We need a hybrid solar inverter for houses and small farms that have three-phase power and a 48 V battery bank. It's one box on the wall: it takes the solar strings, charges and uses the battery, feeds the grid, accepts a generator, and keeps the backup loads running when the grid drops. We'd sell 60,000 a year. You know our shop: sheet metal, coil winding and board assembly. Our press dies stop at about a metre, so nothing longer than that gets its own die.

It has to give 12 kW at 230/400 V, 50 Hz, in air up to 40 °C. There are three strings of 13 A and up to 800 V on the usual 4 mm connectors, and two of them share a roof face. The battery swings from 40 to 60 V and allows 240 A either way. Its cables go up to 120 mm² with M10 lugs. Grid or generator must be able to pass 45 A a line to the backup loads. It'll hang in garages and under eaves, so the electronics must be IP65. With the covers on, a 12 mm finger must not reach anything live or turning.

Two people carry it and hang it without seeing behind it, so 40 kg at most, and no more than 520 wide, 900 high and 310 mm off the wall, counting everything that sticks out. What holds it on the wall must take four times its weight, and a 200 N pull anywhere on the box mustn't unhook it or swing it out. It travels in vans, so allow for 10 g knocks. The installer should reach every terminal and the battery fuse without disturbing the boards. Whatever wears out should be changeable without opening the sealed part.

---

**What the currents and the heat decide**

On the AC side 12 kW is only 12,000 / (3 × 230) = 17 A a line. The battery side is the hard one, at 240 A. I allow 700 W of losses on battery power, an estimate still to be tested. So 12 kW out needs 12.7 kW in, and at 240 A that takes 53 V. Below 53 V the battery alone can't give full power, whatever I build.

Those 700 W have to leave a sealed box in 40 °C air. Blowing air through the case would spoil IP65. Bare fins in still air shed about 5 W/m²K, so at 30 K they'd need 700 / (5 × 30) = 4.7 m², widely spaced. That is about 40 fins, 90 high and 650 long, on a sink over the whole back of the case: about 16 kg, where a blown one weighs 8. So I build a sealed case 163 mm deep with an open air duct behind it. Three 80 mm fans at the bottom blow up through the fins and out of slots in the top.

The heat sink closes a window in the case's back. It has 53 skived fins, 93 high and 288 long: 53 × 2 × 0.093 × 0.288 = 2.8 m². The fans are rated at 64 m³/h each in free air. If half of that remains, 96 m³/h warms by about 23 K at 700 W. Above the sink, the five inductors are potted in a ribbed die-cast box that also stands in the duct. Inside the case they would heat air that can't leave.

**From 50 V to 750 V**

For 230 V a line, the inverter's bus needs at least 2 × 325 = 650 V, or 716 with the mains a tenth high. The battery should be isolated from it, so the link is by transformer. One transformer would need a primary for about 270 A. I take two instead, at 135 A each, with 2 turns to 15. Each feeds its own half of the bus, so 50 V gives 2 × 375 V. An E70 core has a leg of 21.6 × 32 mm, and 50 / (4 × 60,000 × 2 × 0.000691) = 0.15 T, or 0.18 at 60 V; hot ferrite saturates near 0.4. Each stands 66 mm high, and a clamp bar on 70 mm pillars is there to keep both down in a 10 g knock.

In series with each secondary go a 14 µH choke and four 0.18 µF capacitors. With about 7.5 µH of leakage that makes 8.1 − 3.7 = 4.4 ohm at 60 kHz, and the phase between the two bridges sets the current. The capacitors share 18 A, 4.5 A each against a rating of 5. The price is that the bus follows the battery. At 40 V the ratio gives only 600 V, so the converters must then work off their best point, with more than 4.5 A in each capacitor: how much has to be worked out, and the rating raised to suit.

All 42 power transistors and diodes are TO-247 and lie on the sink, over six strips of 2 mm alumina in milled pockets. A well 10 mm across under each hole in the alumina keeps the sink's face away from that hole, and the screws of the devices on the bus are sleeved as well.

The boards don't fit in one layer. The two power boards stand 12 mm off the sink. A shield plate 70 mm in front of them carries the filter and control boards and the two 12 V supply boards, and a small fan behind it stirs the sealed air over transformers and chokes.

The battery's bars are tinned copper, 25 × 4: 240 / 100 = 2.4 A/mm². The busbars' arms over the board's posts are 20 wide, so the plus arm runs at 3.0 before its first post. The seats are set so that a lug lying on the bar has its barrel on the cable gland's axis, and a stiff 120 mm² cable needn't be bent. A moulded PA6-GF30 block holds the bolts, fuse and shunt, with barriers between the poles.

**Hanging it blind**

The unit weighs 33.6 kg, or 330 N, so the proof load is 1,320 N. Keyhole slots would ask two people to find screw heads they can't see. Instead the wall bracket has four pointed hooks, 40 wide, that lean out 35°. The hanger on the unit has notches 68 wide at the mouth, so it may arrive 14 mm to either side, and the slope draws it in against the wall.

At proof load each hook takes 330 N down, which is 330 / sin 35° = 575 N square to its face, 6.7 mm from the bend's corner. On 40 × 2 mm that gives 575 × 6.7 / 26.7 = 144 N/mm², and about 195 at the hook's root in the plate. S355 steel takes that if all four share it. On only two it would be 390, over the steel's 355, so their tolerance in height has to be worked out, or the bracket made thicker.

A lift of 15 mm would free it again, so an angle under the back panel takes one more wall anchor. A 200 N pull at the bottom edge, 575 below the hooks, puts 200 × 575 / 405 = 284 N on that angle.

Two folding stainless handles take 165 N each and lie back along the sides.

**Sheet, dies and seals**

At 60,000 a year, dies pay for the covers, the case's back and flange, and the brackets. The case's wall is a strip of about 2.1 m and the hood one of about 1.4 m. Neither fits a die, so both are punched on the turret and rolled at the corners. Case, covers and hood are 5052 aluminium for the mass. Wall, back and flange are welded into one frame, and a cross bar in the flange gives each cover its own closed sealing face. The installer opens only the lower cover, with eight screws, for the terminals and fuse.

The covers' dimples seat on the noses of the flange's nuts, which leaves the 6 mm foam 4.1 mm: squeezed 32% at the screws. The rubber rings of sink and inductor box are 3 mm in grooves 2.4 deep, so 20%.

I buy the fans, the 1000 V isolator, glands, solar connectors, relays, rail terminals, fuse, shunt, semiconductors, capacitors, balancing resistors and the plug-in logger.

**Order of assembly**

- Weld and coat the case, then fit handles and wall fittings.
- Pot the inductors in their box. Screw box and sink to the back.
- Solder the transistors while they are screwed to a pallet that copies the sink. Fit the power boards and tighten the transistors through 7 mm holes.
- Add transformers and clamp bar, then the wiring deck, battery block, bars, isolator and on-off button.
- Build the shield plate with its boards on the bench and drop it in.
- Close the duct with hood, fan tray, back panel and hanger. The display goes into the upper cover, both covers go on, and the logger is plugged in. On site the unit is hung on its bracket and the angle below is anchored.

**Against the brief**

- Size: met. 465 wide with the handles folded and 501 with both out, against 520; 785 high from antenna tip to top, against 900; 280 deep, against 310.
- Mass: met, 33.6 kg against 40.
- 12 kW at 40 °C: to be tested, since the airflow is assumed. From the battery alone it is missed below about 53 V. Will 240 × 40 − 700 = 8,900 W at 40 V do for the buyer?
- Strings: connectors and switch meet it by their ratings. The connectors take 1000 V and 30 A, and the paired strings put 26 A through a 40 A switch. The boost stages behind them are to be tested.
- Battery, 240 A: the bars run at up to 3.0 A/mm²; their rise in the sealed air, and that at posts and board, is to be tested.
- 45 A through: relays are rated 50 A, terminals 57 A and the barrier strip 60 A. The filter board's heating is to be tested. The AC glands take 17 mm, but PVC cable of 5 × 10 mm² is about 18 to 21 thick: they must grow to M32, which takes 25. Rubber cable can be up to 29 thick, too much even for that.
- Generator, and backup when the grid drops: ports and relays are in, the changeover is to be tested.
- M10 lugs: met, in channels 33 wide for DIN 46235 lugs to 120 mm².
- IP65: to be tested. The weak place is the seam between the covers, whose edges bow between screws; I estimate 26% squeeze there. The duct fans and the logger, outside the case, must be bought to IP65.
- Finger: met. The grilles' slots are 6 wide and the top slots 7. The fan tray's bushings have a 12.7 bore, but a cable runs through each and leaves less than 12. The gaps behind lead only to earthed metal.
- Hanging it blind: 14 mm of error to either side is taken up; to be tested with two people.
- Four times the weight and the 200 N pull: worked out for hooks and angle, to be tested; the hanger's screws and the wall anchors have yet to be worked out. 10 g knocks: to be tested.
- Terminals and fuse: met; they lie within the lower cover's opening, 366 × 143.
- Wearing parts: to be tested for the three duct fans. Their tray has four screws, reached from below in the 116 mm behind the case, and their plugs are outside it, but the tray's flange must be tipped past the fans' sockets on its way down, with little room to do so. Missed for the inner fan, which comes out only with the shield plate, and for the relays, varistors and electrolytic capacitors, which are soldered to boards in the sealed part. There is no cheap cure, so I ask the buyer whether a workshop may open the case for these.

Other trade-offs: in use, only the two converters hold the halves of the bus equal. If one stops, a half could burst its capacitors, so the controller must then stop the other one, the inverter and the boost stages with it. The strings can still put 800 V on the bus through the boost diodes, and the four capacitors of a half may leak 4 × 1.6 = 6.4 mA, by the usual limit of 3√(CV) µA. So each capacitor has a 100 kohm resistor across it, which makes 25 kohm a half. Even if only one half leaks, the two differ by 6.4 × 25 = 160 V, and the higher one stays at 480 V of its 500. At 375 V a half the eight resistors take 11 W of the 700. The leakage of hot capacitors is to be tested: at 8 mA a half reaches 500 V, and the resistors must be smaller. The solar side isn't isolated from the grid, so a damaged string could give a shock: the controller opens the relays when the leakage sensor trips, but nothing yet measures the strings' insulation before they close. The heavy copper boards need preheating to solder. On a rough, high-friction coat the hanger may stop partway down the hooks and need a push. Let go there, the unit could fall, so the hanger is zinc plated like the bracket, not painted, and the two people press the unit down before they let go. Whether it slides home by itself belongs to the test with two people.

**Shock: still open**

Missed: the strings' insulation must be measured before the relays close. For that, one side of the bus has to be tied to earth through a known resistor while its voltage is read. The resistor, its switch and the limit have to be worked out, and a line to drive the switch found, as all 50 ways of the main board's ribbon are taken. The model that follows doesn't have this yet, and it holds up the release.

design.py (build123d, millimetres) builds the pieces and their assembly, and ends with product, the parts list, where each made piece names the folder of its shop programs. Its other words: bodies: what moves as one, the first standing still; joins: how the copies of a body hold; joints: a tree, each at 0 in the pose drawn; after: joints that move first; holds_by: the pair that keeps a setting, or hand, or load; flexible: thin and springy; stops: copies that meet at the end of a range; order: each copy with the way it comes from, and how far; show: about six seconds of the product at work; stands: false if it is held, hung or bolted down; mounted: what a wall, door or bench holds; comes_out: pulls right out; carries: the load of its use; yearly: how many are made in a year; spec: the ratings, loads, sizes and flows of such a product; drives: what moves each axis; tools: tool points with their payload; harnesses: wires and cables with their ends, holds and runs, cut to length. Part 1 of 6:

FILE: design.py
"""Three-phase hybrid solar inverter, 12 kW, for a 48 V battery; it hangs on a wall."""
import math
from functools import cache, partial
from itertools import cycle
from typing import NamedTuple

from build123d import *


class Zone(NamedTuple):
    """A rectangle seen from the front: x from the middle, heights from the wiring cover's lower edge."""
    left: float
    right: float
    low: float
    high: float

    @property
    def size(self):
        return self.right - self.left, self.high - self.low

    @property
    def middle(self):
        return (self.left + self.right) / 2, (self.low + self.high) / 2

    @property
    def corners(self):
        return grid((self.left, self.right), (self.low, self.high))

    def grown(self, by):
        return Zone(self.left - by, self.right + by, self.low - by, self.high + by)

    def holds(self, spots):
        return [(x, h) for x, h in spots if self.left < x < self.right and self.low < h < self.high]

    def local(self, spots):
        """The spots as measured from this zone's middle."""
        return [(spot[0] - self.middle[0], spot[1] - self.middle[1]) for spot in spots]


def grid(xs, heights):
    return [(x, h) for h in heights for x in xs]


def row(middle, pitch, count):
    return [middle + pitch * (k - (count - 1) / 2) for k in range(count)]


def about(middle, spots):
    """The spots as they lie round a middle, whose third number turns them."""
    turn = math.radians(sum(middle[2:]))
    return [(middle[0] + dx * math.cos(turn) - dh * math.sin(turn), middle[1] + dx * math.sin(turn) + dh * math.cos(turn)) for dx, dh in spots]


def pair(half):
    return -half, half


# ---------------------------------------------------------------- sizes
# A spot is (x, height). Names in _Y are depths behind the front face, names in _H are heights.
WIDTH, HEIGHT, DEPTH = 422, 658, 279

# Threads and standard fasteners, by nominal diameter
PITCH = {3: 0.5, 4: 0.7, 5: 0.8, 6: 1, 8: 1.25, 10: 1.5}
CLEAR = {3: 3.4, 4: 4.5, 5: 5.5, 6: 6.6, 8: 9, 10: 11}
PAN_HEAD = {3: (5.6, 2.4), 4: (8, 3.1), 5: (9.5, 3.7)}  # across, high
BUTTON_HEAD, SUNK_HEAD, KEY_SOCKET = (7.6, 2.2), 8.96, (2.5, 1.7)  # M4; the socket across flats, deep
NUT = {4: (7, 3.2), 6: (10, 5.2), 8: (13, 6.8), 10: (16, 8.4)}  # across flats, high
WASHER = {5: (5.3, 15, 1.2), 6: (6.4, 12, 1.6), 8: (8.4, 16, 1.6), 10: (10.5, 20, 2)}  # bore, across, thick; M5 of the wide series
SPRING_WASHER = {3: (3.1, 6.2, 0.8), 4: (4.1, 7.6, 0.9), 5: (5.1, 9.2, 1.2),
                 6: (6.1, 11.8, 1.6), 8: (8.1, 14.8, 2), 10: (10.2, 18.1, 2.2)}  # DIN 127 B, pressed flat
SEALING_WASHER = (6, 12.7, 1.3)  # its rubber lip closes round the M6 thread
SERRATED_NUT, NUT_TEETH = {4: (10, 0.8, 4.6), 6: (14.2, 1.1, 6)}, (20, 0.2)  # flange across and thick, high; teeth, deep
CLINCH_HOLE, CLINCH_SHANK, CLINCH_BODY = 5.4, 0.9, (7.9, 2)  # M4
BLIND_NUT_HOLE, BLIND_NUT_BODY, BLIND_NUT_CAP = 6.3, (8.5, 2), (6, 9.5)  # closed M4 nut
NUT_NOSE = 1.9  # the flange's nuts stand so far out of it, and the covers' dimples seat on them
CLINCH_POST_D, CLINCH_POST_L = {3: 4.2, 4: 7.1}, 10
PILLAR_AF, PILLAR_STUD, PILLAR_THREAD = 7, 6, 8  # brass, M4
LUG_ROOM = 1  # a ring lug under a terminal screw or nut
GRIP = 0.08  # interference of knurled shanks and of pressed plastics
EDGE_R, PUNCH_R, RELIEF = 0.5, 1, 1.2  # corners of small and of large outlines; the flat between a notch and a bend

# Covers
COVER_T, COVER_R, COVER_EDGE_R, SKIRT = 1.5, 21, 3.5, 16
SEAM_H, SEAM_GAP = 195.5, 1
FACE = Zone(*pair(WIDTH / 2), 0, HEIGHT)
UPPER_COVER = FACE._replace(low=SEAM_H + SEAM_GAP / 2)
WIRING_COVER = FACE._replace(high=SEAM_H - SEAM_GAP / 2)
SCREW_SIDE_X, SCREW_INNER_X, SCREW_BAY_H = 195.5, 69, 184
UPPER_SCREWS = grid(row(0, 150.5, 3), (204, 643.5)) + grid(pair(SCREW_SIDE_X), (269.5, 445, 585.5))
WIRING_SCREWS = (grid(pair(SCREW_SIDE_X), [SCREW_BAY_H]) + grid(pair(SCREW_INNER_X), (SCREW_BAY_H, 15.5))
                 + grid(pair(192.5), [18.5]))
DIMPLE_D, DIMPLE_DEEP, COVER_SCREW_L = 9, 2.2, 12

# Case
CASE_T, CASE_R, SKIRT_PLAY = 2, 20, 1
CASE = FACE.grown(-COVER_T - SKIRT_PLAY)
FLANGE_Y, BACK_Y = COVER_T + DIMPLE_DEEP + NUT_NOSE, 163
FLOOR_Y = BACK_Y - CASE_T
WALL_SEAM_X = 182  # the band's weld in the bottom wall
UPPER_MOUTH, WIRING_MOUTH, MOUTH_R = Zone(-183, 183, 217, 631), Zone(-183, 183, 28, 171), 8
# Soft closed-cell EPDM, ASTM D1056 2A1, ordered at 14 to 24 kPa: squeezed 32 % at the screws, and 26 % where the seam's edge bows between them
FOAM_W, FOAM_T, FOAM_LAND = 6, 6, 0.5

# Display
OVERLAY_D, OVERLAY_H, OVERLAY_FOOT_H, OVERLAY_R, OVERLAY_T = 181, 358.5, 290.5, 15, 0.3
SCREEN_H, SCREEN_SIZE, SCREEN_R = 375, (77, 52), 1.5
PANE_SIZE, PANE_T, PANE_PLAY = (82, 57), 3, 0.2
LCD_SIZE, SCREEN_FOAM_T = (85, 56, 7.5), 2  # the foam is squeezed 30 %
LAMPS, LAMP_HEAD, LAMP_STEM = grid(row(0, 22.3, 4), [411]), (5.5, 0.6), (4, 12.5)
LAMP_CORE_D, LAMP_BARB, LAMP_BARBS = 3.7, (0.6, 0.3), 3  # a barb's pitch and its pressed crest
KEYS = grid([0], (311, 336.5)) + grid(pair(23), [323.5])
KEY_SIZE, KEY_R, KEY_PLAY, KEY_PROUD = 12, 2.5, 0.3, 0.8
KEYPAD, KEYPAD_T, KEY_WEB, KEY_STEM_D, KEY_GAP = Zone(-34, 34, 300, 346), 0.8, (1.5, 0.4), 4, 0.2
TACT_BODY, TACT_BUTTON_D, TACT_HIGH, TACT_SPAN, TACT_TRAVEL = (6, 6, 3.5), 3.5, 9, 9, 0.25
DISPLAY_BOARD, DISPLAY_Y = Zone(-53, 53, 296, 420), 14
DISPLAY_POSTS = grid(pair(48), row(DISPLAY_BOARD.middle[1], 57, 3))
FRAME, FRAME_T, FRAME_R, FRAME_WALL = DISPLAY_BOARD.grown(4), 3.6, 6, (2.2, 7)  # the wall: thick, high over the floor
FRAME_BOSS_D, FRAME_BORE, FRAME_SEAT = 9, 4.6, PANE_T - COVER_T
KEY_COLLAR_W, KEYPAD_SET = 1.2, 0.65  # a collar round each key squeezes the mat 19 %
COVER_STUDS, COVER_STUD_L, COVER_STUD_FOOT = [(160, 245), (160, 150)], 10, (5.5, 0.8)  # earth straps

# Hood, back panel, hanger and wall bracket
HOOD, HOOD_T, HOOD_Y = CASE._replace(low=166), 1.5, 254
HOOD_FLANGE, HOOD_FLANGE_TOP_H, HOOD_RELIEF_W = 19, 630, 2.5
HOOD_SCREWS = grid(pair(196.5), row(400, 200, 3))
SLOT_SIZE, SLOT_PITCH, SLOT_COUNT, SLOT_ROWS_Y = (50, 7), 55, 6, row(214, 12, 6)
PAN_T, PAN_FRONT_Y, PAN_LIP = 2, 231, 22
BRACKET_T, HANGING_BEND_R = 2, 3
PAN_Y = DEPTH - BRACKET_T
BACK_PANEL = Zone(*pair(CASE.right + PAN_T), 175, 541)
HANGER = BACK_PANEL._replace(low=547, high=591)
PAN_SCREW_Y, BACK_PANEL_SCREWS_H, HANGER_SCREWS_H = 242, row(390, 120, 3), row(568, 30, 2)
WALL_FEET, WALL_FOOT_D = grid(pair(160), [205]), 16
BRACKET, BRACKET_R = Zone(-202, 202, 545, 645), 6
HOOKS_X, HOOK_W, HOOK_L, HOOK_LEAN, HOOK_CHAMFER = row(0, 108, 4), 40, 22.5, 35, 9
HOOK_SEAT_H, HOOK_PLAY, HOOK_MOUTH_W, HOOK_LIFT = 575, 2, 68, 15  # the hanger's notches; the lift that frees them
HOOK_ROOT_H = HOOK_SEAT_H - PAN_T / math.tan(math.radians(HOOK_LEAN)) - BRACKET_T / 2 / math.tan(math.radians(HOOK_LEAN / 2))
ANCHOR_H, ANCHOR_SLOT = 630, (20, 9)  # M8 wall anchors
ANCHORS, LEVELLING_HOLES = grid(HOOKS_X, [ANCHOR_H]), grid(pair(108), [ANCHOR_H])
STAY_W, STAY_L, STAY_ANCHOR_H, LOCK_SCREWS = 80, 55, 135, grid(pair(25), [263.5])
STAY_TOP_H = BACK_PANEL.low - RELIEF - 2 * PAN_T  # under the back panel's lower lip

# Handles
HANDLE_Y, HANDLE_H, HANDLE_SPAN = 114, 374, 100
POST_D, POST_L, POST_CHAMFER = 16, 15, 0.8
POST_STUD, POST_RELIEF, POST_O_RING = 11, (4.4, 2), 9  # M6
PIVOT_OUT, PIVOT_D, PIVOT_PLAY = 9.5, 3, 0.2
PIVOT_WALL, PIVOT_SLIT = 0.6, 0.36  # spring pin ISO 8752, as driven in
BAIL_D, BAIL_REACH, BAIL_R, BAIL_SLOT = 9, 28, 10, 9.6
BAIL_TAIL, BAIL_CHAMFER = 4, 2.5
BAIL_PAST = [math.degrees(math.acos(BAIL_D / 2 / math.hypot(edge, BAIL_SLOT / 2)) - math.atan2(edge, BAIL_SLOT / 2))
             for edge in (POST_D / 2, POST_L - PIVOT_OUT)]
BAIL_RANGE = [-BAIL_PAST[0], 90 + BAIL_PAST[1]]  # from the slot's floor to the slot's end

# Switches in the left wall
SWITCH_Y, BUTTON_H, SWITCH_H = 42, 319, 233.5
BUTTON_BARREL, BUTTON_HOLE, BUTTON_BEZEL, BUTTON_RING_D = (22, 16), 22.3, (28, 2.2), 19.4  # 22 mm device
BUTTON_CAP, BUTTON_PROUD, BUTTON_TRAVEL = (17, 2.8), 0.3, 3
BUTTON_BLOCK, BUTTON_TAB, BUTTON_TAB_PITCH, BUTTON_NUT = (20, 30), (0.5, 2.8, 7), 5.5, (25, 3)
SWITCH_BUSH_D, SWITCH_NUT, SWITCH_TURN = 16, (24, 7), 90
SWITCH_NIB = (4, 1.8)  # keys the bush in the wall
SWITCH_SIDE, SWITCH_HEAD, SWITCH_DECK, SWITCH_DECKS, SWITCH_MOUTH = 46, 26, 13, 4, (6, 7)
SHAFT_D, SHAFT_IN, SHAFT_SQUARE = 8, 10, (5.5, 12)
KNOB_FOOT, KNOB_SKIRT, KNOB_TIP_SLANT = 7.5, [(0, 30), (2.5, 38), (5, 38)], 7  # skirt: out, across
KNOB_WING = [(3.5, 20, 43), (12, 12, 39), (27, 7, 29)]  # out, thick, long
KNOB_L, KNOB_TIP_R = 24, 1


# Fittings in the bottom wall; their spots are (x, depth)
class Gland(NamedTuple):
    thread: float
    flats: float
    high: float
    cable: float
    nut_flats: float
    lip: float  # the seal beyond the dome nut
    spots: tuple


GLANDS = {
    "Battery gland": Gland(32, 42, 41.5, 25, 41, 2.3, ((-163, 58), (-108, 58))),
    "Signal gland": Gland(20, 27, 32.5, 13, 26, 0, tuple(grid(row(-22, 40, 3), [45]))),
    "AC gland": Gland(25, 33, 37.5, 17, 32, 0, tuple(grid(row(108.5, 50, 3), [45]))),
}
GLAND_PITCH, GLAND_THREAD_L, GLAND_RING, GLAND_SKIN, GLAND_CORNERS, LOCKNUT_T, HOLE_OVER = 1.5, 9, 1, 0.6, 1.1, 6, 0.3
PV_X, PV_MALE_Y, PV_FEMALE_Y = row(-22, 35, 3), 100, 128
PV_THREAD, PV_BODY_D, PV_NUT_AF, PV_PIN_D, PV_PIN_L = (12, 14), 18.8, 17, 4, 9  # 4 mm solar connector, panel kind
PV_MALE_BODY, PV_SLEEVE, PV_MOUTH, PV_BORE, PV_CATCH = 17, (12, 39.5), (9.7, 5), (8.1, 23), (17.5, 8, 7)
PV_FEMALE_BODY, PV_STEP, PV_BARREL, PV_ARM, PV_ARM_X = 8, (9.2, 4.5), (8, 22.5), (1.2, 3.5, 12), 7
VENT_SPOT, VENT_D, VENT_HEAD = (62, 128), 12, (19, 7)
SMALL_O_RING, LARGE_O_RING, O_RING_CORD, O_RING_GROOVE = 13, 23, 1.5, (2, 1.15)  # bores; the cord is squeezed 23 %
EARTH_SPOT, EARTH_BOLT_L = (170, 130), 35
LOGGER_SPOT, LOGGER_SIZE, LOGGER_R = (126, 100), (46, 25, 39), 3
ANTENNA_ROOT, ANTENNA_ROD = (10.5, 13), (8.5, 82)
SOCKET_T, SOCKET_BOSS_D, SOCKET_THREAD = 8, 6, 7
SOCKET_SEAL_T, SOCKET_SEAL_SET, SOCKET_SEAL_WINDOW = 1.2, 0.8, (32, 12)  # the bosses stop its squeeze at 33 %
DSUB_SHELL, DSUB_BODY, DSUB_SCREW_X, LOGGER_SCREW_X, LOGGER_GRIP = (17, 8.5, 6), (18, 11, 10), 12.5, 18, 14
DSUB_PITCH, DSUB_ROWS, DSUB_CUP = 2.77, 2.84, (1.5, 3)
DSUB_CUPS = grid(row(0, DSUB_PITCH, 5), [DSUB_ROWS / 2]) + grid(row(0, DSUB_PITCH, 4), [-DSUB_ROWS / 2])  # 1 to 9, seen from inside
LOGGER_PINS = {"LOGGER_5V": 9, "GND": 5, "RS232_TX": 2, "RS232_RX": 3}  # TIA-574 as on a modem, with the supply on pin 9
LIFT = SOCKET_SEAL_SET + SOCKET_T + LOGGER_SIZE[2] + ANTENNA_ROD[1] - CASE.low  # puts the antenna's tip on z = 0


# Fans
class Fan(NamedTuple):
    side: float
    pitch: float  # of its screws
    bore: float
    hub: float
    blades: int

    @property
    def holes(self):
        return grid(pair(self.pitch / 2), pair(self.pitch / 2))


DUCT_FAN, INNER_FAN = Fan(80, 71.5, 76.4, 35, 7), Fan(60, 50, 57, 31, 7)
TRAY_T, TRAY_HALF, TRAY_FLANGE_HALF, TRAY_FLANGE = 1.5, 206, 186, 20
TRAY_SCREWS = grid(row(0, 105, 4), [HOOD.low - 10])
FANS_X, FAN_Y = row(0, 120, 3), 211
FAN_T, FAN_HOLE_D, FAN_FLANGE, FAN_ARM, FAN_TIP_GAP, FAN_LEAN = 25, 4.3, 4, (4.2, 3), 1, (48, 28)
GRILLE_RINGS, GRILLE_SLOT, GRILLE_SPOKE, GRILLE_SPOKES = row(27, 9, 3), 6, 3, 4
FAN_OUTLET_H = HOOD.low + TRAY_T + FAN_T
FAN_LEAD_Y = FAN_Y + 20
TRAY_BUSHINGS = grid([x + 60 for x in FANS_X], [FAN_LEAD_Y])  # each fan's plug passes its own
FAN_SOCKETS = grid(row(60, 105, 3), [125])  # M8 of IEC 61076-2-104, in the case's back under the duct
M8_THREAD, M8_FLANGE, M8_BODY, M8_MOUTH, M8_NUT = (12, 9), (19, 4), (10, 10), (8, 7), (17, 3)  # each across, long

# Heat sink
SINK, SINK_BASE = Zone(-188, 188, 220, 508), 14
FIN_T, FIN_HIGH, FIN_PITCH, FIN_COUNT = 1, 93, 7.2, 53
SINK_WINDOW, SINK_SEAL, SINK_SCREW_LINE = SINK.grown(-20), SINK.grown(-6), SINK.grown(-14)
SINK_SCREWS = (grid(row(0, SINK_SCREW_LINE.size[0] / 7, 8), SINK_SCREW_LINE[2:])
               + grid(SINK_SCREW_LINE[:2], row(SINK.middle[1], SINK_SCREW_LINE.size[1] / 6, 5)))
SEAL_W, SEAL_T, SEAL_R, GROOVE_W, GROOVE_DEEP = 3, 3, 8, 4.5, 2.4
TAP_DEEP = 7.5

# Inductors: two boost and three phase, each two coils on a cut core with two gaps a leg; 0.73 mH, 1.25 T at 51 A
BOX, BOX_FLANGE_T, BOX_R, BOX_WALL, BOX_DRAFT = Zone(-188, 188, 510, 640), 5, 12, 3, 1.5
POCKET_SIZE, POCKET_DEEP, POCKET_R = (66, 92), 57, 4
INDUCTORS = grid(row(0, POCKET_SIZE[0] + BOX_WALL, 5), [BOX.middle[1]])
BOX_SEAL = BOX.grown(-4.5)
BOX_SIDE_SCREWS, BOX_END_SCREWS = grid(row(0, 66, 6), row(BOX.middle[1], 106, 2)), grid(pair(177), row(BOX.middle[1], 35, 2))
BOX_SCREWS, BOX_BOSS = BOX_SIDE_SCREWS + BOX_END_SCREWS, (10, 13)
RIB_SIZE, RIB_HIGH, RIB_PITCH, RIB_COUNT, CAST_R = (3.4, 86), 24, 11.5, 30, 1
LEAD_WINDOW, LEAD_WINDOW_H = (50, 26), 605
CORE_BUILD, CORE_WIDE, CORE_WINDOW, CORE_R, CORE_GAP, CORE_BLOCK_L = 13, 35, (16, 42), 2, 2, 12
CORE_SPREAD = CORE_BLOCK_L + 2 * CORE_GAP  # between the two halves
LEG_X = (CORE_WINDOW[0] + CORE_BUILD) / 2
SLEEVE_PLAY, SLEEVE_T, COIL_BUILD, COIL_L = 0.5, 0.5, 6.5, 52
COIL_TURNS, COIL_STRIP = 44, (5, 1.2)  # wound on its flat side, nine turns to a layer
CORE_BAND = (0.3, 12)
CRADLE_T, CRADLE_HIGH, CRADLE_PLAY, CRADLE_BAR_HIGH, CRADLE_RIBS = 1.2, 14, 0.3, 5, pair(16)
CRADLE_ROOT_R = CRADLE_T / 2
GATE_WELL_D, GATE_WELL_DEEP, GATE_WELL_SLOPE = 6, 0.8, 45  # a dimple in each pocket's floor takes the vestige of the cradle's gate
COIL_DEEP = CORE_WIDE + 2 * (SLEEVE_PLAY + SLEEVE_T + COIL_BUILD)
COIL_WIDE = COIL_DEEP - CORE_WIDE + CORE_BUILD
CORE_SUNK = POCKET_DEEP - CRADLE_T - COIL_DEEP / 2  # the core's middle below the box's mouth
TAB_SIZE, TAB_SUNK, TAB_HOLE_D = (8, 24, 1), 11, 3.4
LINK_SIZE = (2 * LEG_X + TAB_SIZE[0], *COIL_STRIP)
POTTING_SUNK = 2

# Power boards on the heat sink
POWER_BOARD_T, BOARD_T, BOARD_R, STANDOFF_L, PILLAR_L, DRIVER_HOLE_D = 2, 1.6, 3, 12, 70, 7
FILTER_BOARD_T = 2.4
BOARD_HOLE = {3: 3.2, 4: 4.3}
POWER_Y = BACK_Y - STANDOFF_L
POWER_TOP_Y = POWER_Y - POWER_BOARD_T
DCDC_BOARD = Zone(-178, 4, 222, 375)
MAIN_BOARD, MAIN_NOTCH = Zone(-180, 180, 222, 588), Zone(-190, 10, 212, 450)
DCDC_SCREWS, DCDC_PILLARS = [(-163, 247), (-81, 247), (-3, 266), (-81, 369), (-6, 369)], [(-163, 369)]
MAIN_SINK_SCREWS, MAIN_SINK_PILLARS = grid(pair(163), [481]), grid((18, 163), (266, 376)) + [(18, 481)]
STAGES_X, SOLAR_H = 93, 231  # the middle of the boost stages and the legs; the solar posts
MAIN_CASE_SCREWS, MAIN_CASE_PILLARS = [(-89, 547), (STAGES_X, SOLAR_H)], grid((25, -142, 168), [549])
SINK_STANDOFFS = DCDC_SCREWS + DCDC_PILLARS + MAIN_SINK_SCREWS + MAIN_SINK_PILLARS
CASE_STANDOFFS = MAIN_CASE_SCREWS + MAIN_CASE_PILLARS
SHIELD_PILLARS = DCDC_PILLARS + MAIN_SINK_PILLARS + MAIN_CASE_PILLARS
THERMISTORS, THERMISTOR_LUG, THERMISTOR_BARREL = grid((-81, 0), [403]), (7, 0.8), (4, 9, 4)

# TO-247 devices lie on the sink, leads bent up through the board; (x, height, turn) of the screw
TO247_BODY, TO247_TOP, TO247_HOLE_D = (16, 21, 5), 6.2, 3.6
TO247_LEAD, TO247_LEAD_Z, TO247_PITCH, TO247_REACH, TO247_DRILL = (1.2, 0.6), 2.4, 5.45, 19, 1.5
TO247_PINS = grid(row(0, -TO247_PITCH, 3), [TO247_REACH])
DEVICE_SLEEVE = (3.1, 3.5, 9.8)  # round the screw of each device on the bus: bore, across, long
MOSFETS = [(x, h, turn) for h, turn in ((301, 0), (351, 180)) for x in row(-81, 20, 8)]
LEG_COLUMNS, PHASES_X = row(STAGES_X, 22, 6), row(STAGES_X, 44, 3)
BOOST_H, LOW_ROW_H, TOP_ROW_H = 284, 398, 462
BRIDGE_IGBTS = [(x, TOP_ROW_H, 0) for x in row(-73, 20, 8)]
INVERTER_IGBTS = [(x, h, turn) for h, turn in ((LOW_ROW_H, 0), (TOP_ROW_H, 180)) for x in LEG_COLUMNS]
BOOST_IGBTS = [(x, BOOST_H, 0) for x in LEG_COLUMNS[0::2]]
BOOST_DIODES = [(x, BOOST_H, 0) for x in LEG_COLUMNS[1::2]]
IGBTS = INVERTER_IGBTS + BOOST_IGBTS
BUS_DEVICES = BRIDGE_IGBTS + IGBTS + BOOST_DIODES
DEVICES = MOSFETS + BUS_DEVICES

# Each row of devices shares an alumina pad, which a pocket of the sink locates; 7 of creepage from their backs to the sink
PAD_T, PAD_SUNK, PAD_PLAY, PAD_R, PAD_HOLE_D = 2, 1, 0.2, 6, 4
PAD_END, PAD_TOP, PAD_W = 14, 12, 36  # from the last screw to the pad's end; from the screws to its edge away from the leads
PAD_ROWS = {"Ceramic pad": [MOSFETS[:8], MOSFETS[8:], BRIDGE_IGBTS],
            "Short ceramic pad": [INVERTER_IGBTS[:6], INVERTER_IGBTS[6:], sorted(BOOST_IGBTS + BOOST_DIODES)]}
PAD_SIZES = {name: (rows[0][-1][0] - rows[0][0][0] + 2 * PAD_END, PAD_W) for name, rows in PAD_ROWS.items()}
PADS = {name: [(*about(((first[0] + last[0]) / 2, *first[1:]), [(0, PAD_W / 2 - PAD_TOP)])[0], first[2]) for first, *_, last in rows]
        for name, rows in PAD_ROWS.items()}
WELL_D, WELL_DEEP, WELL_THREAD = 10, 4, 6  # the sink keeps away from each hole of a pad
DEVICE_Y = BACK_Y + PAD_SUNK - PAD_T


# Transformers
class ECore(NamedTuple):
    long: float
    deep: float
    high: float
    leg: float
    window: float  # between the outer legs
    window_high: float
    wall: float  # of the bobbin
    play: float  # round the leg, which strays 1 % in firing
    apron: float = 0  # of the flanges, beyond the windings


E70 = ECore(70.5, 32, 33, 21.6, 48, 22.2, 1.2, 0.25)
E40 = ECore(40.6, 25, 19, 12.5, 28.6, 13, 1.1, 0.2)
E32 = ECore(32, 9.2, 16.1, 9.2, 23.2, 11.5, 0.9, 0.15, 4.2)
FLANGE_PLAY, BOBBIN_R, BOBBIN_ROOT_R, FLANGE_TAPER, MOULD_DRAFT = 0.15, 1.5, 0.4, 1, 0.5
SECONDARY_WIRE_D, BARRIER_T, PRIMARY_BUILD = 3.3, 0.5, 4.3
SECONDARY_BUILD = 2 * SECONDARY_WIRE_D  # two layers of triple-insulated litz
SECONDARY_MARGIN, PRIMARY_MARGIN = 7, 5.5  # tape at both ends of each winding: 13 of creepage from the bus to the battery
PRIMARY_TURNS, SECONDARY_TURNS = 2, 15  # half the bus matches the battery at 50 V
TRANSFORMER_GAP = 0.4  # in the centre leg, so that unequal half waves don't saturate it
LEAD_HOLES, LEAD_HOLE_D = grid(pair(6), [20.75]), 5
PRIMARY_VOLTS, PRIMARY_AMPS, BRIDGE_HZ = 50, 135, 60000  # each transformer, 0.15 T
SECONDARY_AMPS = PRIMARY_AMPS * PRIMARY_TURNS / SECONDARY_TURNS
TRANSFORMER_H, TRANSFORMER_X, TRANSFORMER_PITCH = 414, -81, 81
TRANSFORMERS = grid(row(TRANSFORMER_X, TRANSFORMER_PITCH, 2), [TRANSFORMER_H])
CLAMP_PILLARS = grid(row(TRANSFORMER_X, TRANSFORMER_PITCH, 3), [TRANSFORMER_H])
CORE_PAD_T, CUSHION, CLAMP_BAR = 1, (64, 20, 4.5), (176, 20, 3)
CLAMP_Y = BACK_Y - PILLAR_L

# Tank chokes of 14 uH, one in series with each secondary and its capacitor; they hang on two ears of the clamp bar
# With 7.5 uH of leakage in its transformer and the primary's tails, each tank resonates at 40 kHz and has 4.4 ohms
# The phase between its two bridges sets the current, and the bus follows the battery
# Each converter has its own pulses, a quarter period from the other's, and holds its own half of the bus
TANK_TURNS, TANK_HENRY, TANK_GAP, TANK_WIRE_D, TANK_TAPE_T = 9, 14e-6, 3.4, 3.1, 0.3
TANK_BUILD = 2 * TANK_WIRE_D  # two layers of triple-insulated litz; five turns of a helix take 18.6 of the bobbin's 23.5
TANK_SLOTS = grid(pair(4.5), [16.9])  # in the rear flange, where the coil begins and ends
TANK_ASIDE = 17  # from each transformer's middle, so that the saddle stands between two gate supplies
TANKS = [(x - TANK_ASIDE, 466, -90) for x, _ in TRANSFORMERS]
TANK_CUSHION, TANK_CUSHION_SET, SADDLE_W, SADDLE_T, SADDLE_PLAY, SADDLE_SCREW_X = (36, 16, 3), 2, 16, 1, 1, 29
EAR_W, EAR_END = 24, 6
SADDLE_SCREWS = [spot for tank in TANKS for spot in about(tank, grid(pair(SADDLE_SCREW_X), [0]))]

# Shield plate and the boards on it
PLATE_T, PLATE_R, PLATE_LIP, PLATE_LIP_INSET = 1.5, 6, 12, 16
SHIELD = Zone(-181, 181, 243, 588)
SHIELD_NOTCHES = [Zone(-190, -122, 230, 259), Zone(-190, -168, 304, 334)]  # it passes the DC switch and the button
ACCESS_D, SUPPLY_NOTCH = 9, Zone(-170, -157, 363, 375)  # a screwdriver reaches the shield's screws through the boards on it
SHIELD_Y = POWER_TOP_Y - PILLAR_L
UPPER_Y = SHIELD_Y - CLINCH_POST_L
FILTER_BOARD, CONTROL_BOARD, SUPPLY_BOARD = Zone(0, 176, 220, 582), Zone(-164, -12, 425, 582), Zone(-164, -70, 320, 414)
STEP_DOWN_BOARD = SUPPLY_BOARD._replace(low=268, high=316)
RELAY_BANK, RELAY_PITCH, RELAY_AISLE = (90.5, 382.5), 34, 3  # the two middle rows stand further apart, for two posts
FILTER_POSTS = about(RELAY_BANK, grid(pair(RELAY_PITCH), [0])) + grid(row(88, 80, 3), (250, 573, 467))
CONTROL_POSTS, SUPPLY_POSTS, STEP_DOWN_POSTS = (zone.grown(-8).corners for zone in (CONTROL_BOARD, SUPPLY_BOARD, STEP_DOWN_BOARD))
SMALL_BOARD_POSTS = CONTROL_POSTS + SUPPLY_POSTS + STEP_DOWN_POSTS
SHIELD_POSTS = FILTER_POSTS + SMALL_BOARD_POSTS
FILTER_ACCESS, CONTROL_ACCESS = (zone.holds(SHIELD_PILLARS) for zone in (FILTER_BOARD, CONTROL_BOARD))
INNER_FAN_SPOT, INNER_BRACKET_H, INNER_BRACKET_W = (TRANSFORMER_X, 113), 324, 63  # it blows up at the transformers and chokes
INNER_OUTLET_H = INNER_BRACKET_H + PLATE_T + FAN_T
SHIELD_STUDS = grid(row(INNER_FAN_SPOT[0], 28, 2), [INNER_BRACKET_H - 11])
BUSHING_SPOT, BUSHING_D, BUSHING_BORE, BUSHING_HEAD, BUSHING_L, BUSHING_BARB = (-70, 421), 15.9, 12.7, (18.3, 1.5), 5, 0.5
LEAK_SENSOR, LEAK_EYE_D, LEAK_EYE_Z, LEAK_INSERTS_X = (36, 14, 38), 20, 20, pair(12)
LEAK_SPOT, LEAK_FOOT_H = (104, SHIELD_Y + 6), SHIELD.high + RELIEF + 2 * PLATE_T  # on the shield's top lip
LEAK_SCREWS = about(LEAK_SPOT, grid(LEAK_INSERTS_X, [0]))
FILM, FILM_T, FILM_HOLE_D = Zone(-2, 178, 243, 585), 0.25, 10
FLYBACK_SPOT, FLYBACK_GAP, FLYBACK_HZ, FLYBACK_TURN_VOLTS = (-117, 358), 1.4, 65000, 3.6  # 0.9 mH
# Builds, from the bobbin outward; the two halves of the primary enclose the other windings, for a leakage of 18 uH
FLYBACK_LAYERS = {"winding": 0.8, "tape": 0.2, "bias winding": 0.6, "barrier": 0.4, "secondary": 2,
                  "outer barrier": 0.4, "outer winding": 0.8, "outer tape": 0.2}
FLYBACK_TURNS = {"winding": 45, "bias winding": 10, "secondary": 8, "outer winding": 45}
BOBBIN_PIN, BOBBIN_PIN_IN, PIN_BOSS_D = (1, 9), 4.5, 2.8
BOBBIN_PINS = grid(row(0, 5, 4), pair(13))  # each row keeps 7 from the core
CHOKE_SPOT, CHOKE_RING, CHOKE_EDGE, CHOKE_BASE = (88, 524), (60, 36, 20), 1.5, (68, 1.5)
CHOKE_TURNS, CHOKE_WIRE_D, CHOKE_BUILD, CHOKE_COIL_L = 5, 2.8, 3.2, 16
CHOKE_EYE = CHOKE_RING[0] / 2 - math.sqrt(CHOKE_RING[1] ** 2 - CHOKE_COIL_L ** 2) / 2  # what a straight coil spans of the ring
CHOKE_LIFT = CHOKE_BASE[1] + CHOKE_BUILD + CHOKE_RING[2] / 2
CHOKE_COILS = [Rotation(0, 0, turn) * Location(((CHOKE_RING[0] - CHOKE_EYE) / 2, 0, 0), (90, 0, 0)) for turn in row(0, 90, 4)]
CHOKE_TAILS = [((CHOKE_EYE + CHOKE_BUILD) / 2, 0, z) for z in pair((CHOKE_COIL_L - CHOKE_BUILD) / 2)]  # a coil's two ends
CHOKE_PINS = [tuple((coil * Location(tail)).position)[:2] for coil in CHOKE_COILS for tail in CHOKE_TAILS]

# Wiring bay
DECK, DECK_PILLAR_L, DECK_STUD_L, DECK_PILLAR_THREAD = Zone(-182, 182, 58, 166), 60, 10, 10
DECK_Y = FLOOR_Y - DECK_PILLAR_L
DECK_TOP_Y = DECK_Y - PLATE_T
PLUS_X, MINUS_X = (x for x, _ in GLANDS["Battery gland"].spots)
TOWER_W, TOWER_HIGH, TOWER_R, BLOCK_WALL, CHANNEL_W = 40.5, 54, 2, 2.5, 33  # takes a lug of DIN 46235, 70 to 120 mm2
BARRIER_HIGH = 66  # the two walls between plus and minus stand 18 over the bolts' heads with the lugs on
BLOCK_DRAFT, BLOCK_ROOT_R, BLOCK_RIB = 1, 0.7, (1.2, 26)  # a rib at its edge, deep
BLOCK = Zone(PLUS_X - TOWER_W / 2, MINUS_X + TOWER_W / 2, 60, 175)
DECK_ROWS_H = row(DECK.middle[1], 28, 4)
BLOCK_SCREWS, DECK_SCREWS = grid([BLOCK.middle[0]], DECK_ROWS_H), grid((32, 171), DECK_ROWS_H[::3])
LUG_H, FUSE_LOW_H, FUSE_SPAN = 84, 109, 50.8  # bolt M10; strip fuse 50.8 on M8
FUSE_H, FUSE_HIGH_H = FUSE_LOW_H + FUSE_SPAN / 2, FUSE_LOW_H + FUSE_SPAN
INSERT_BURIED, INSERT_COLLAR_T, INSERT_NECK_L, INSERT_CORNER_R = {8: 13, 10: 22}, 2, 2, 1.5
FUSE_STUD_L, BOLT_L, BOLT_HEAD_T, BOLT_THREAD = 20, 25, 6.4, 19
BAR_W, BAR_T, BAR_END, BAR_ARM_W, BAR_STEP_H = 25, 4, 10, 20, 182  # 240 A at 2.4 A/mm2
LUG_AXIS = 10  # a barrel's axis over the underside of its palm
SEAT_Y = GLANDS["Battery gland"].spots[0][1] + LUG_AXIS + BAR_T  # with the bolt out, the lug slides onto the bar in line with its gland
FUSE_BLADE, FUSE_BODY, FUSE_SUNK, FINGER_NOTCH = (16.2, 68.6, 2), (19, 29, 10.7), 3, 18
SHUNT_SIZE, SHUNT_PIN, SHUNT_PIN_PITCH = (20, 69, 3), (1, 6), 12
MINUS_ARM_H, PLUS_ARM_H, TAIL_POST_H = 234, 260, 366
TAIL_W, TAIL_T, TAIL_R, TAIL_BEND_R, TAIL_PITCH = 14, 4.5, 1, 5, 19  # the ends of the primaries
PALM_T, PALM_R, PALM_TAPER = 2, 0.5, 2.5  # each end is hot-pressed to a palm that is 93 % copper
FERRULE_L, FERRULE_WALL = 16, 1
FERRULE_HIGH = PALM_T + 2 * FERRULE_WALL
POST_COLUMNS = [x + dx for x, _ in TRANSFORMERS for dx in pair(TAIL_PITCH / 2)]
BAR_POSTS, TAIL_POSTS = grid(POST_COLUMNS, (MINUS_ARM_H, PLUS_ARM_H)), grid(POST_COLUMNS, [TAIL_POST_H])
COMM_BOARD = Zone(-82, 22, 78, 162)
COMM_POSTS, JACK_H = COMM_BOARD.grown(-7).corners, 93
JACKS, JACK_PEGS, JACK_PEG_D = grid(row(COMM_BOARD.middle[0], 18, 4), [JACK_H]), grid(row(0, 11.43, 2), [-7.62]), 3  # RJ45
RAIL_SPOT, RAIL_L, RAIL_W, RAIL_HIGH, RAIL_TROUGH, RAIL_T, RAIL_R = (103, 118), 150, 35, 7.5, 27, 1, 0.8  # DIN rail
RAIL_SLOT, RAIL_SLOTS = (15, 5.3), grid(row(RAIL_SPOT[0], 25, 6), [RAIL_SPOT[1]])
RAIL_SCREWS = RAIL_SLOTS[1::3]
TERMINAL_W, TERMINAL_BODY, TERMINAL_NOSE, TERMINAL_FOOT = 10.2, (47.7, 31.5), (33.4, 42), 5.5
TERMINAL_MOUTH, TERMINAL_MOUTH_Z, TERMINAL_WELL, END_STOP = (5.1, 8, 8), 17.5, (6, 12), (9.5, 44, 30)
TERMINALS = grid(row(RAIL_SPOT[0], TERMINAL_W, 12), [RAIL_SPOT[1]])  # grid, load, generator: L1, L2, L3, N each
END_STOPS = grid(row(RAIL_SPOT[0], len(TERMINALS) * TERMINAL_W + END_STOP[0], 2), [RAIL_SPOT[1]])
EARTH_BAR, EARTH_BAR_HIGH, EARTH_WAY_D, EARTH_WAY_Z = Zone(50, 154, 65, 75), 12, 5.5, 4.5
EARTH_WAYS = grid(row(EARTH_BAR.middle[0], 12, 6), [EARTH_BAR.middle[1]])
EARTH_BAR_SCREWS = grid(row(EARTH_BAR.middle[0], 90, 2), [EARTH_BAR.middle[1]])

# What holds the wiring
TIE_FOOT, TIE_BRIDGE, TIE_SLOT = (19, 19, 1.6), (8, 8, 4.6), (4.2, 1.6)
SOLAR_LANE_H, SIDE_TIE_Y, ROOF_TIE_Y, ROOF_TIES_X = 180, 78, 115, (-25, -94)
TIE_POST, TIE_POST_Y = (-76, 189), 108  # a pillar between the two solar bundles; the ties on it
DECK_STUDS = BLOCK_SCREWS + DECK_SCREWS + [TIE_POST]
FERRITE_SPOT, FERRITE_CASE, FERRITE_BORE = (-18, SOLAR_LANE_H), (34, 30, 30), 12.6
# Tie mounts by the face they stick to and the wires they hold; on the sill and the roof a spot is (x, depth)
TIES = {
    "back": {"strings": [(-78, 128)], "trackers": [(50, SOLAR_LANE_H)], "fan sockets": [(75, 152)]},
    "side": {"battery feed": [300], "bus feed": [525, 456]},
    "sill": {"logger": [(80, 86)]},
    "roof": {"boost": grid(ROOF_TIES_X, [ROOF_TIE_Y])},
    "deck": {"fans": [(50, 155)], "strap": [(150, 85)]},
    "shield": {"display": [(-12, 350)]},
    "shield's rear": {"inner fan": [(-52, 380)]},
}
CLIP_SIZE, CLIP_SLOT, RIBBON_X = (54, 16, 5), (44, 0.9), -40
RIBBON_CLIPS = grid([RIBBON_X], (385, 280))
WALL_STUD_Y, WALL_STUD_H = 55, 250  # the upper cover's earth strap


# Large soldered parts
class Fitted(NamedTuple):
    size: tuple  # (across, high) if round, else (long, wide, high)
    pins: list
    pin_d: float
    spots: dict  # by board


PIN_L, PIN_PLAY = 3.5, 0.2
SENSOR_H, TANK_H, OUTLET_H = 250, 501, 578
BRIDGES_X = [x for x, _, _ in BRIDGE_IGBTS[::4]]
MAIN_POSTS = {
    "solar": grid((36, 76, 150, 110), [SOLAR_H]),  # plus and minus of each tracker
    "boost": [(66, SENSOR_H), (71, 314), (120, SENSOR_H), (137, 314)],  # to each inductor and back
    "secondary": [(x + dx, TANK_H) for x in BRIDGES_X for dx in (39, 56)],
    "leg": grid(LEG_COLUMNS[1::2], [(LOW_ROW_H + TOP_ROW_H) / 2]),
    "return": grid(LEG_COLUMNS[0::2], [OUTLET_H]),
    "outlet": grid([*LEG_COLUMNS[1::2], 168], [OUTLET_H]),  # L1, L2, L3, N
}
INLET_POSTS = grid(row(88, 36, 4), [573])
PORT_SPOT, PORT_PITCH, PORT_SEAT, PORT_BARRIER_T = (88, 232), 14, 10, 1.6
PORT_WAYS = grid(row(0, PORT_PITCH, len(TERMINALS)), [0])
PORT_POSTS = about(PORT_SPOT, PORT_WAYS)
RELAYS_X, LOAD_SENSORS_X, LOAD_SENSOR_H = row(RELAY_BANK[0], RELAY_PITCH, 4), (77, 124, 47), 303
RELAYS_H = [h for half in row(RELAY_BANK[1], 2 * RELAY_PITCH + RELAY_AISLE, 2) for h in row(half, RELAY_PITCH, 2)]
FITTED = {
    "Bus capacitor": Fitted((35, 60), grid(pair(5), [0]), 1.8, {"Main board": grid(row(-51, 38, 4), (528, 566))}),
    "Battery capacitor": Fitted((10, 16), grid(pair(2.5), [0]), 0.8, {"DC-DC board": grid(row(-87, 11.5, 15), (277.5, 289))}),
    "Film capacitor": Fitted((42, 20, 35), grid(pair(18.75), [0]), 1.2, {"Main board": grid(PHASES_X, (333, 355))}),
    "Filter capacitor": Fitted((42, 20, 35), grid(pair(18.75), [0]), 1.2, {"Main board": grid(PHASES_X, [533])}),
    "Solar capacitor": Fitted((32, 14, 25), grid(pair(13.75), [0]), 1, {"Main board": grid([STAGES_X], (244, 259))}),
    "Resonant capacitor": Fitted((18, 11, 18.5), grid(pair(7.5), [0]), 0.8,
                                 {"Main board": [(x, 499.5, 90) for first in BRIDGES_X for x in row(first + 10, 12, 4)]}),
    "Safety capacitor": Fitted((32, 14, 25), grid(pair(13.75), [0]), 1, {"Filter board": grid(row(88, 40, 3), [480])}),
    "Balancing resistor": Fitted((17, 5.5, 8), grid(pair(11), [0]), 0.8, {"Main board": grid(row(STAGES_X, 26, 4), (500, 511))}),
    "Current sensor": Fitted((22, 20, 12), grid(pair(7), row(-4.5, 3, 3)) + grid(row(0, 3.5, 3), [8]), 1.4,
                             {"Main board": grid((44, 142), [SENSOR_H]) + [(x, 558, 180) for x in PHASES_X],
                              "Filter board": [(x, LOAD_SENSOR_H, 90) for x in LOAD_SENSORS_X]}),
    "Relay": Fitted((32, 27, 28), grid(pair(11), pair(8)), 2.2, {"Filter board": grid(RELAYS_X, RELAYS_H)}),
    "Varistor": Fitted((23, 11, 28), grid(pair(5), [0]), 1, {"Filter board": grid(row(70, 28, 4), [456])}),
    "Solar varistor": Fitted((23, 14, 28), grid(pair(5), [0]), 1, {"Main board": grid((56, 130), [SOLAR_H]) + [(171, 238, 90)]}),
    "Power post": Fitted((12, 12, 10), grid(row(0, 4.5, 3), pair(4.5)), 1.8, {"DC-DC board": BAR_POSTS + TAIL_POSTS}),
    "Wire post": Fitted((9, 9, 8.5), grid(pair(3), pair(3)), 1.5,
                        {"Main board": sum(MAIN_POSTS.values(), []), "Filter board": INLET_POSTS}),
    "Port strip": Fitted((len(PORT_WAYS) * PORT_PITCH + PORT_BARRIER_T, 20, 22), [(x, h) for h in pair(4) for x, _ in PORT_WAYS], 2.2,
                         {"Filter board": [PORT_SPOT]}),
}
# Each board's sockets J1, J2 and so on, by what they lead to
SOCKETS = {
    "Main": {"Control": (-173, 526, 0), "DC-DC": (18, 238, 0), "Supply": (-173, 574, 90), "thermistor": (16, 398, 90)},
    "DC-DC": {"Main": (-5, 238, 0), "Step-down": (-171, 345, 90), "thermistor": (-96, 369, 0)},
    "Filter": {"Control": (8, 538, 0), "Step-down": (8, 303, 90)},
    "Control": {"Main": (-156, 526, 0), "Filter": (-22, 538, 0), "Communication": (RIBBON_X, 446, 90), "Step-down": (-110, 433, 90),
                "Display": (-84, 433, 0), "leakage": (-38, 574, 0), "inner fan": (-71, 444, 90)},
    "Supply": {"Main": (-138, 406, 0), "Step-down": (-123, 330, 180)},
    "Step-down": {"DC-DC": (-158, 292, 90), "Supply": (-107, 309, 0), "Control": (-91, 309, 90), "button": (-140, 311, 0),
                  "Filter": (-78, 292, 90)},
    "Communication": {"Control": (RIBBON_X, 155, 90), "shunt": (-77, 128, 90), "fans": (17, 130, 90), "logger": (17, 102, 90)},
    "Display": {"Control": (-36, 336, 0)},
}

# The kind of socket at both ends of each link, and its nets from pin 1 on
LINKS = {ends: (family, nets.split()) for ends, family, nets in [
    (("Control", "Main"), "IDC", "+12V +12V +12V GND PWM_U1 PWM_U3 PWM_U2 PWM_U4 PWM_V1 PWM_V3 PWM_V2 PWM_V4 PWM_W1 PWM_W3 PWM_W2 PWM_W4 "
     "GND BOOST1 BOOST2 GND HIGH1_A HIGH1_B GND HIGH2_A HIGH2_B GND LOW1_A LOW1_B GND LOW2_A LOW2_B LOW_ON TRIP GND "
     "VREF I_U I_V I_W I_PV1 I_PV2 V_PV1 V_PV2 V_PLUS V_MID V_MINUS I_PRI1 I_PRI2 V_BAT NTC1 NTC2"),
    (("Main", "DC-DC"), "IDC", "+12V +12V GND LOW1_A LOW1_B GND LOW2_A LOW2_B GND LOW_ON TRIP GND I_PRI1 I_PRI2 V_BAT NTC1"),
    (("Control", "Filter"), "IDC", "+12V +12V +12V GND GND GND COIL_GRID1 COIL_GRID2 COIL_GEN COIL_INV COIL_START COIL_TEST COIL_CHARGE COIL_PULL "
     "GND VREF V_INV1 V_INV2 V_INV3 V_GEN1 V_GEN2 V_GEN3 V_GRID1 V_GRID2 V_GRID3 V_GRID4 GND I_LOAD1 I_LOAD2 I_LOAD3 "
     "V_WATCH1 V_WATCH2 V_WATCH3 V_WATCH4"),
    (("Control", "Communication"), "IDC", "+12V +12V +12V GND GND GND GND CAN1_TX CAN1_RX CAN2_TX CAN2_RX RS485_TX RS485_RX RS485_DE "
     "LOG_TX LOG_RX DRM0 DRM1 DRM2 DRM3 DRM4 COIL_DRY1 COIL_DRY2 FAN_PWM TACH1 TACH2 TACH3 GND VREF CT1 CT2 CT3 I_BAT T_BAT"),
    (("Control", "Display"), "XH", "+5V GND PANEL_OUT PANEL_IN"),
    (("Control", "leakage"), "XH", "+5V GND LEAK LEAK_TEST"),
    (("Control", "inner fan"), "XH", "+FAN4 GND TACH4"),
    (("Step-down", "Control"), "Mini-Fit", "+12V GND"),  # a series of its own: the switched 12 V can't change places with an inlet
    (("Supply", "Step-down"), "VH", "RAIL GND GND"),
    (("Filter", "Step-down"), "VH", "RAIL GND"),
    (("Main", "Supply"), "7.62", "AUX_PLUS AUX_MINUS"),
    (("DC-DC", "Step-down"), "XH", "AUX_BAT GND"),
    (("Step-down", "button"), "XH", "BUTTON GND RING GND"),
    (("DC-DC", "thermistor"), "XH", "NTC1 GND"),
    (("Main", "thermistor"), "XH", "NTC2 GND"),
    (("Communication", "shunt"), "XH", "SHUNT_BAT SHUNT_BAR"),
    (("Communication", "fans"), "XH", "+FAN1 GND TACH1 +FAN2 GND TACH2 +FAN3 GND TACH3"),
    (("Communication", "logger"), "XH", "LOGGER_5V GND RS232_TX RS232_RX"),
]}
BOARD_TOP_Y = {"Main board": POWER_TOP_Y, "DC-DC board": POWER_TOP_Y, "Filter board": UPPER_Y - FILTER_BOARD_T}
BAR_SEAT_Y = POWER_TOP_Y - FITTED["Power post"].size[2]

# ---------------------------------------------------------------- shared features
ON = (Align.CENTER, Align.CENTER, Align.MIN)
UNDER = (Align.CENTER, Align.CENTER, Align.MAX)


def folded(points, t, r=None):
    """The section of a sheet t thick whose middle runs through the points, with bends of inside radius r."""
    with BuildLine() as middle:
        FilletPolyline(points, radius=(r or t) + t / 2)
    with BuildSketch() as section:
        trace(middle.line, line_width=t)
    return section.sketch


def corners(sheet, t):
    """The edges that run through a sheet's thickness."""
    return sheet.edges().filter_by(GeomType.LINE).filter_by(lambda edge: round(edge.length, 3) == t)


def level(part, z):
    """The edges that lie at that z."""
    return part.edges().filter_by(lambda edge: abs(edge.center().Z - z) < 1e-3)


def band(zone, r, wide):
    """A closed strip along the zone's outline, about the zone's middle."""
    with BuildSketch() as strip:
        RectangleRounded(*zone.grown(wide / 2).size, r + wide / 2)
        RectangleRounded(*zone.grown(-wide / 2).size, r - wide / 2, mode=Mode.SUBTRACT)
    return strip.sketch


def turned(*points):
    """A solid of revolution about z, from its half section (radius, z)."""
    with BuildPart() as solid:
        with BuildSketch(Plane.XZ):
            Polygon(*points, align=None)
        revolve(axis=Axis.Z)
    return solid.part


@cache
def tapped(d, deep=TAP_DEEP):
    """A blind tapped hole below z = 0, with the tap drill's run-out and point."""
    core, drilled = (d - PITCH[d]) / 2, deep + 2 * PITCH[d]
    return turned((0, 0), (d / 2, 0), (d / 2, -deep), (core, -deep), (core, -drilled), (0, -drilled - core * math.tan(math.radians(31))))


def hexagon(flats, high, z=0, corners=1.16):
    """A hexagon standing on z, its corners turned to that many times the flats."""
    with BuildPart() as body:
        with Locations((0, 0, z)):
            Cylinder(corners * flats / 2, high, align=ON)
        chamfer(body.edges().filter_by(GeomType.CIRCLE), min(3 / 8 * (corners - 1) * flats, high / 4))
        with BuildSketch(Plane.XY.offset(z)):
            RegularPolygon(flats / 2, 6, major_radius=False)
        extrude(amount=high, mode=Mode.INTERSECT)
    return body.part


def slab(long, wide, thick, r=EDGE_R):
    with BuildPart() as plate:
        with BuildSketch():
            RectangleRounded(long, wide, r)
        extrude(amount=thick)
    return plate.part


def wrap(size, r, build, length):
    """A rectangular tube along z, about the origin: a winding or a layer of insulation."""
    with BuildPart() as tube:
        with BuildSketch():
            RectangleRounded(*plus(size, 2 * build), r + build)
            RectangleRounded(*size, r, mode=Mode.SUBTRACT)
        extrude(amount=length / 2, both=True)
    return tube.part


def plus(size, more):
    return tuple(side + more for side in size)


# ---------------------------------------------------------------- case
def bottom_holes():
    """((x, depth), diameter) of each round hole in the bottom wall."""
    holes = [(spot, gland.thread + HOLE_OVER) for gland in GLANDS.values() for spot in gland.spots]
    holes += [(spot, PV_THREAD[0] + HOLE_OVER) for spot in grid(PV_X, (PV_MALE_Y, PV_FEMALE_Y))]
    holes += [(VENT_SPOT, VENT_D + HOLE_OVER), (EARTH_SPOT, CLEAR[6])]
    return holes + [((LOGGER_SPOT[0] + dx, LOGGER_SPOT[1]), BOARD_HOLE[3]) for dx in pair(DSUB_SCREW_X)]


def side_holes():
    """(hand, depth, height, diameter) of each hole in the side walls."""
    holes = [(hand, HANDLE_Y, h, 6 + HOLE_OVER) for hand in pair(1) for h in row(HANDLE_H, HANDLE_SPAN, 2)]
    holes += [(-1, SWITCH_Y, SWITCH_H + up, d + HOLE_OVER) for up, d in ((0, SWITCH_BUSH_D), (SWITCH_BUSH_D / 2, SWITCH_NIB[0]))]
    return holes + [(-1, SWITCH_Y, BUTTON_H, BUTTON_HOLE)]


def make_case_wall():
    """One band with rolled corners, butt welded underneath; z runs forward from the case's back."""
    deep, middle_h = BACK_Y - FLANGE_Y, CASE.middle[1]
    with BuildPart() as wall:
        extrude(band(CASE.grown(-CASE_T / 2), CASE_R - CASE_T / 2, CASE_T), amount=deep)
        with BuildSketch(Plane.XZ.offset(middle_h - CASE.low)):
            for (x, y), d in bottom_holes():
                with Locations((x, BACK_Y - y)):
                    Circle(d / 2)
            with Locations((LOGGER_SPOT[0], BACK_Y - LOGGER_SPOT[1])):
                RectangleRounded(*plus(DSUB_BODY[:2], HOLE_OVER), LOGGER_R)
        extrude(amount=-CASE_T, mode=Mode.SUBTRACT)
        for hand, y, h, d in side_holes():
            with Locations(Location((hand * CASE.right, h - middle_h, BACK_Y - y), (0, 90, 0))):
                Cylinder(d / 2, 3 * CASE_T, mode=Mode.SUBTRACT)
    return wall.part


def make_case_back():
    holes = [(SINK_SCREWS + BOX_SCREWS, CLEAR[4]), (HOOD_SCREWS + TRAY_SCREWS, BLIND_NUT_HOLE),
             (CASE_STANDOFFS, CLINCH_POST_D[4]), (DECK_STUDS, 4),
             (FAN_SOCKETS, M8_THREAD[0] + HOLE_OVER)]
    with BuildPart() as back:
        with BuildSketch():
            RectangleRounded(*CASE.grown(-CASE_T).size, CASE_R - CASE_T)
            with Locations(CASE.local([SINK_WINDOW.middle])):
                RectangleRounded(*SINK_WINDOW.size, BOARD_R, mode=Mode.SUBTRACT)
            with Locations(CASE.local([(x, LEAD_WINDOW_H) for x, _ in INDUCTORS])):
                RectangleRounded(*LEAD_WINDOW, PLATE_R, mode=Mode.SUBTRACT)
            for spots, d in holes:
                with Locations(CASE.local(spots)):
                    Circle(d / 2, mode=Mode.SUBTRACT)
        extrude(amount=CASE_T)
    return back.part


def make_case_flange():
    with BuildPart() as flange:
        with BuildSketch():
            RectangleRounded(*CASE.grown(-CASE_T).size, CASE_R - CASE_T)
            for mouth in (UPPER_MOUTH, WIRING_MOUTH):
                with Locations(CASE.local([mouth.middle])):
                    RectangleRounded(*mouth.size, MOUTH_R, mode=Mode.SUBTRACT)
            with Locations(CASE.local(UPPER_SCREWS + WIRING_SCREWS)):
                Circle(BLIND_NUT_HOLE / 2, mode=Mode.SUBTRACT)
        extrude(amount=CASE_T)
    return flange.part
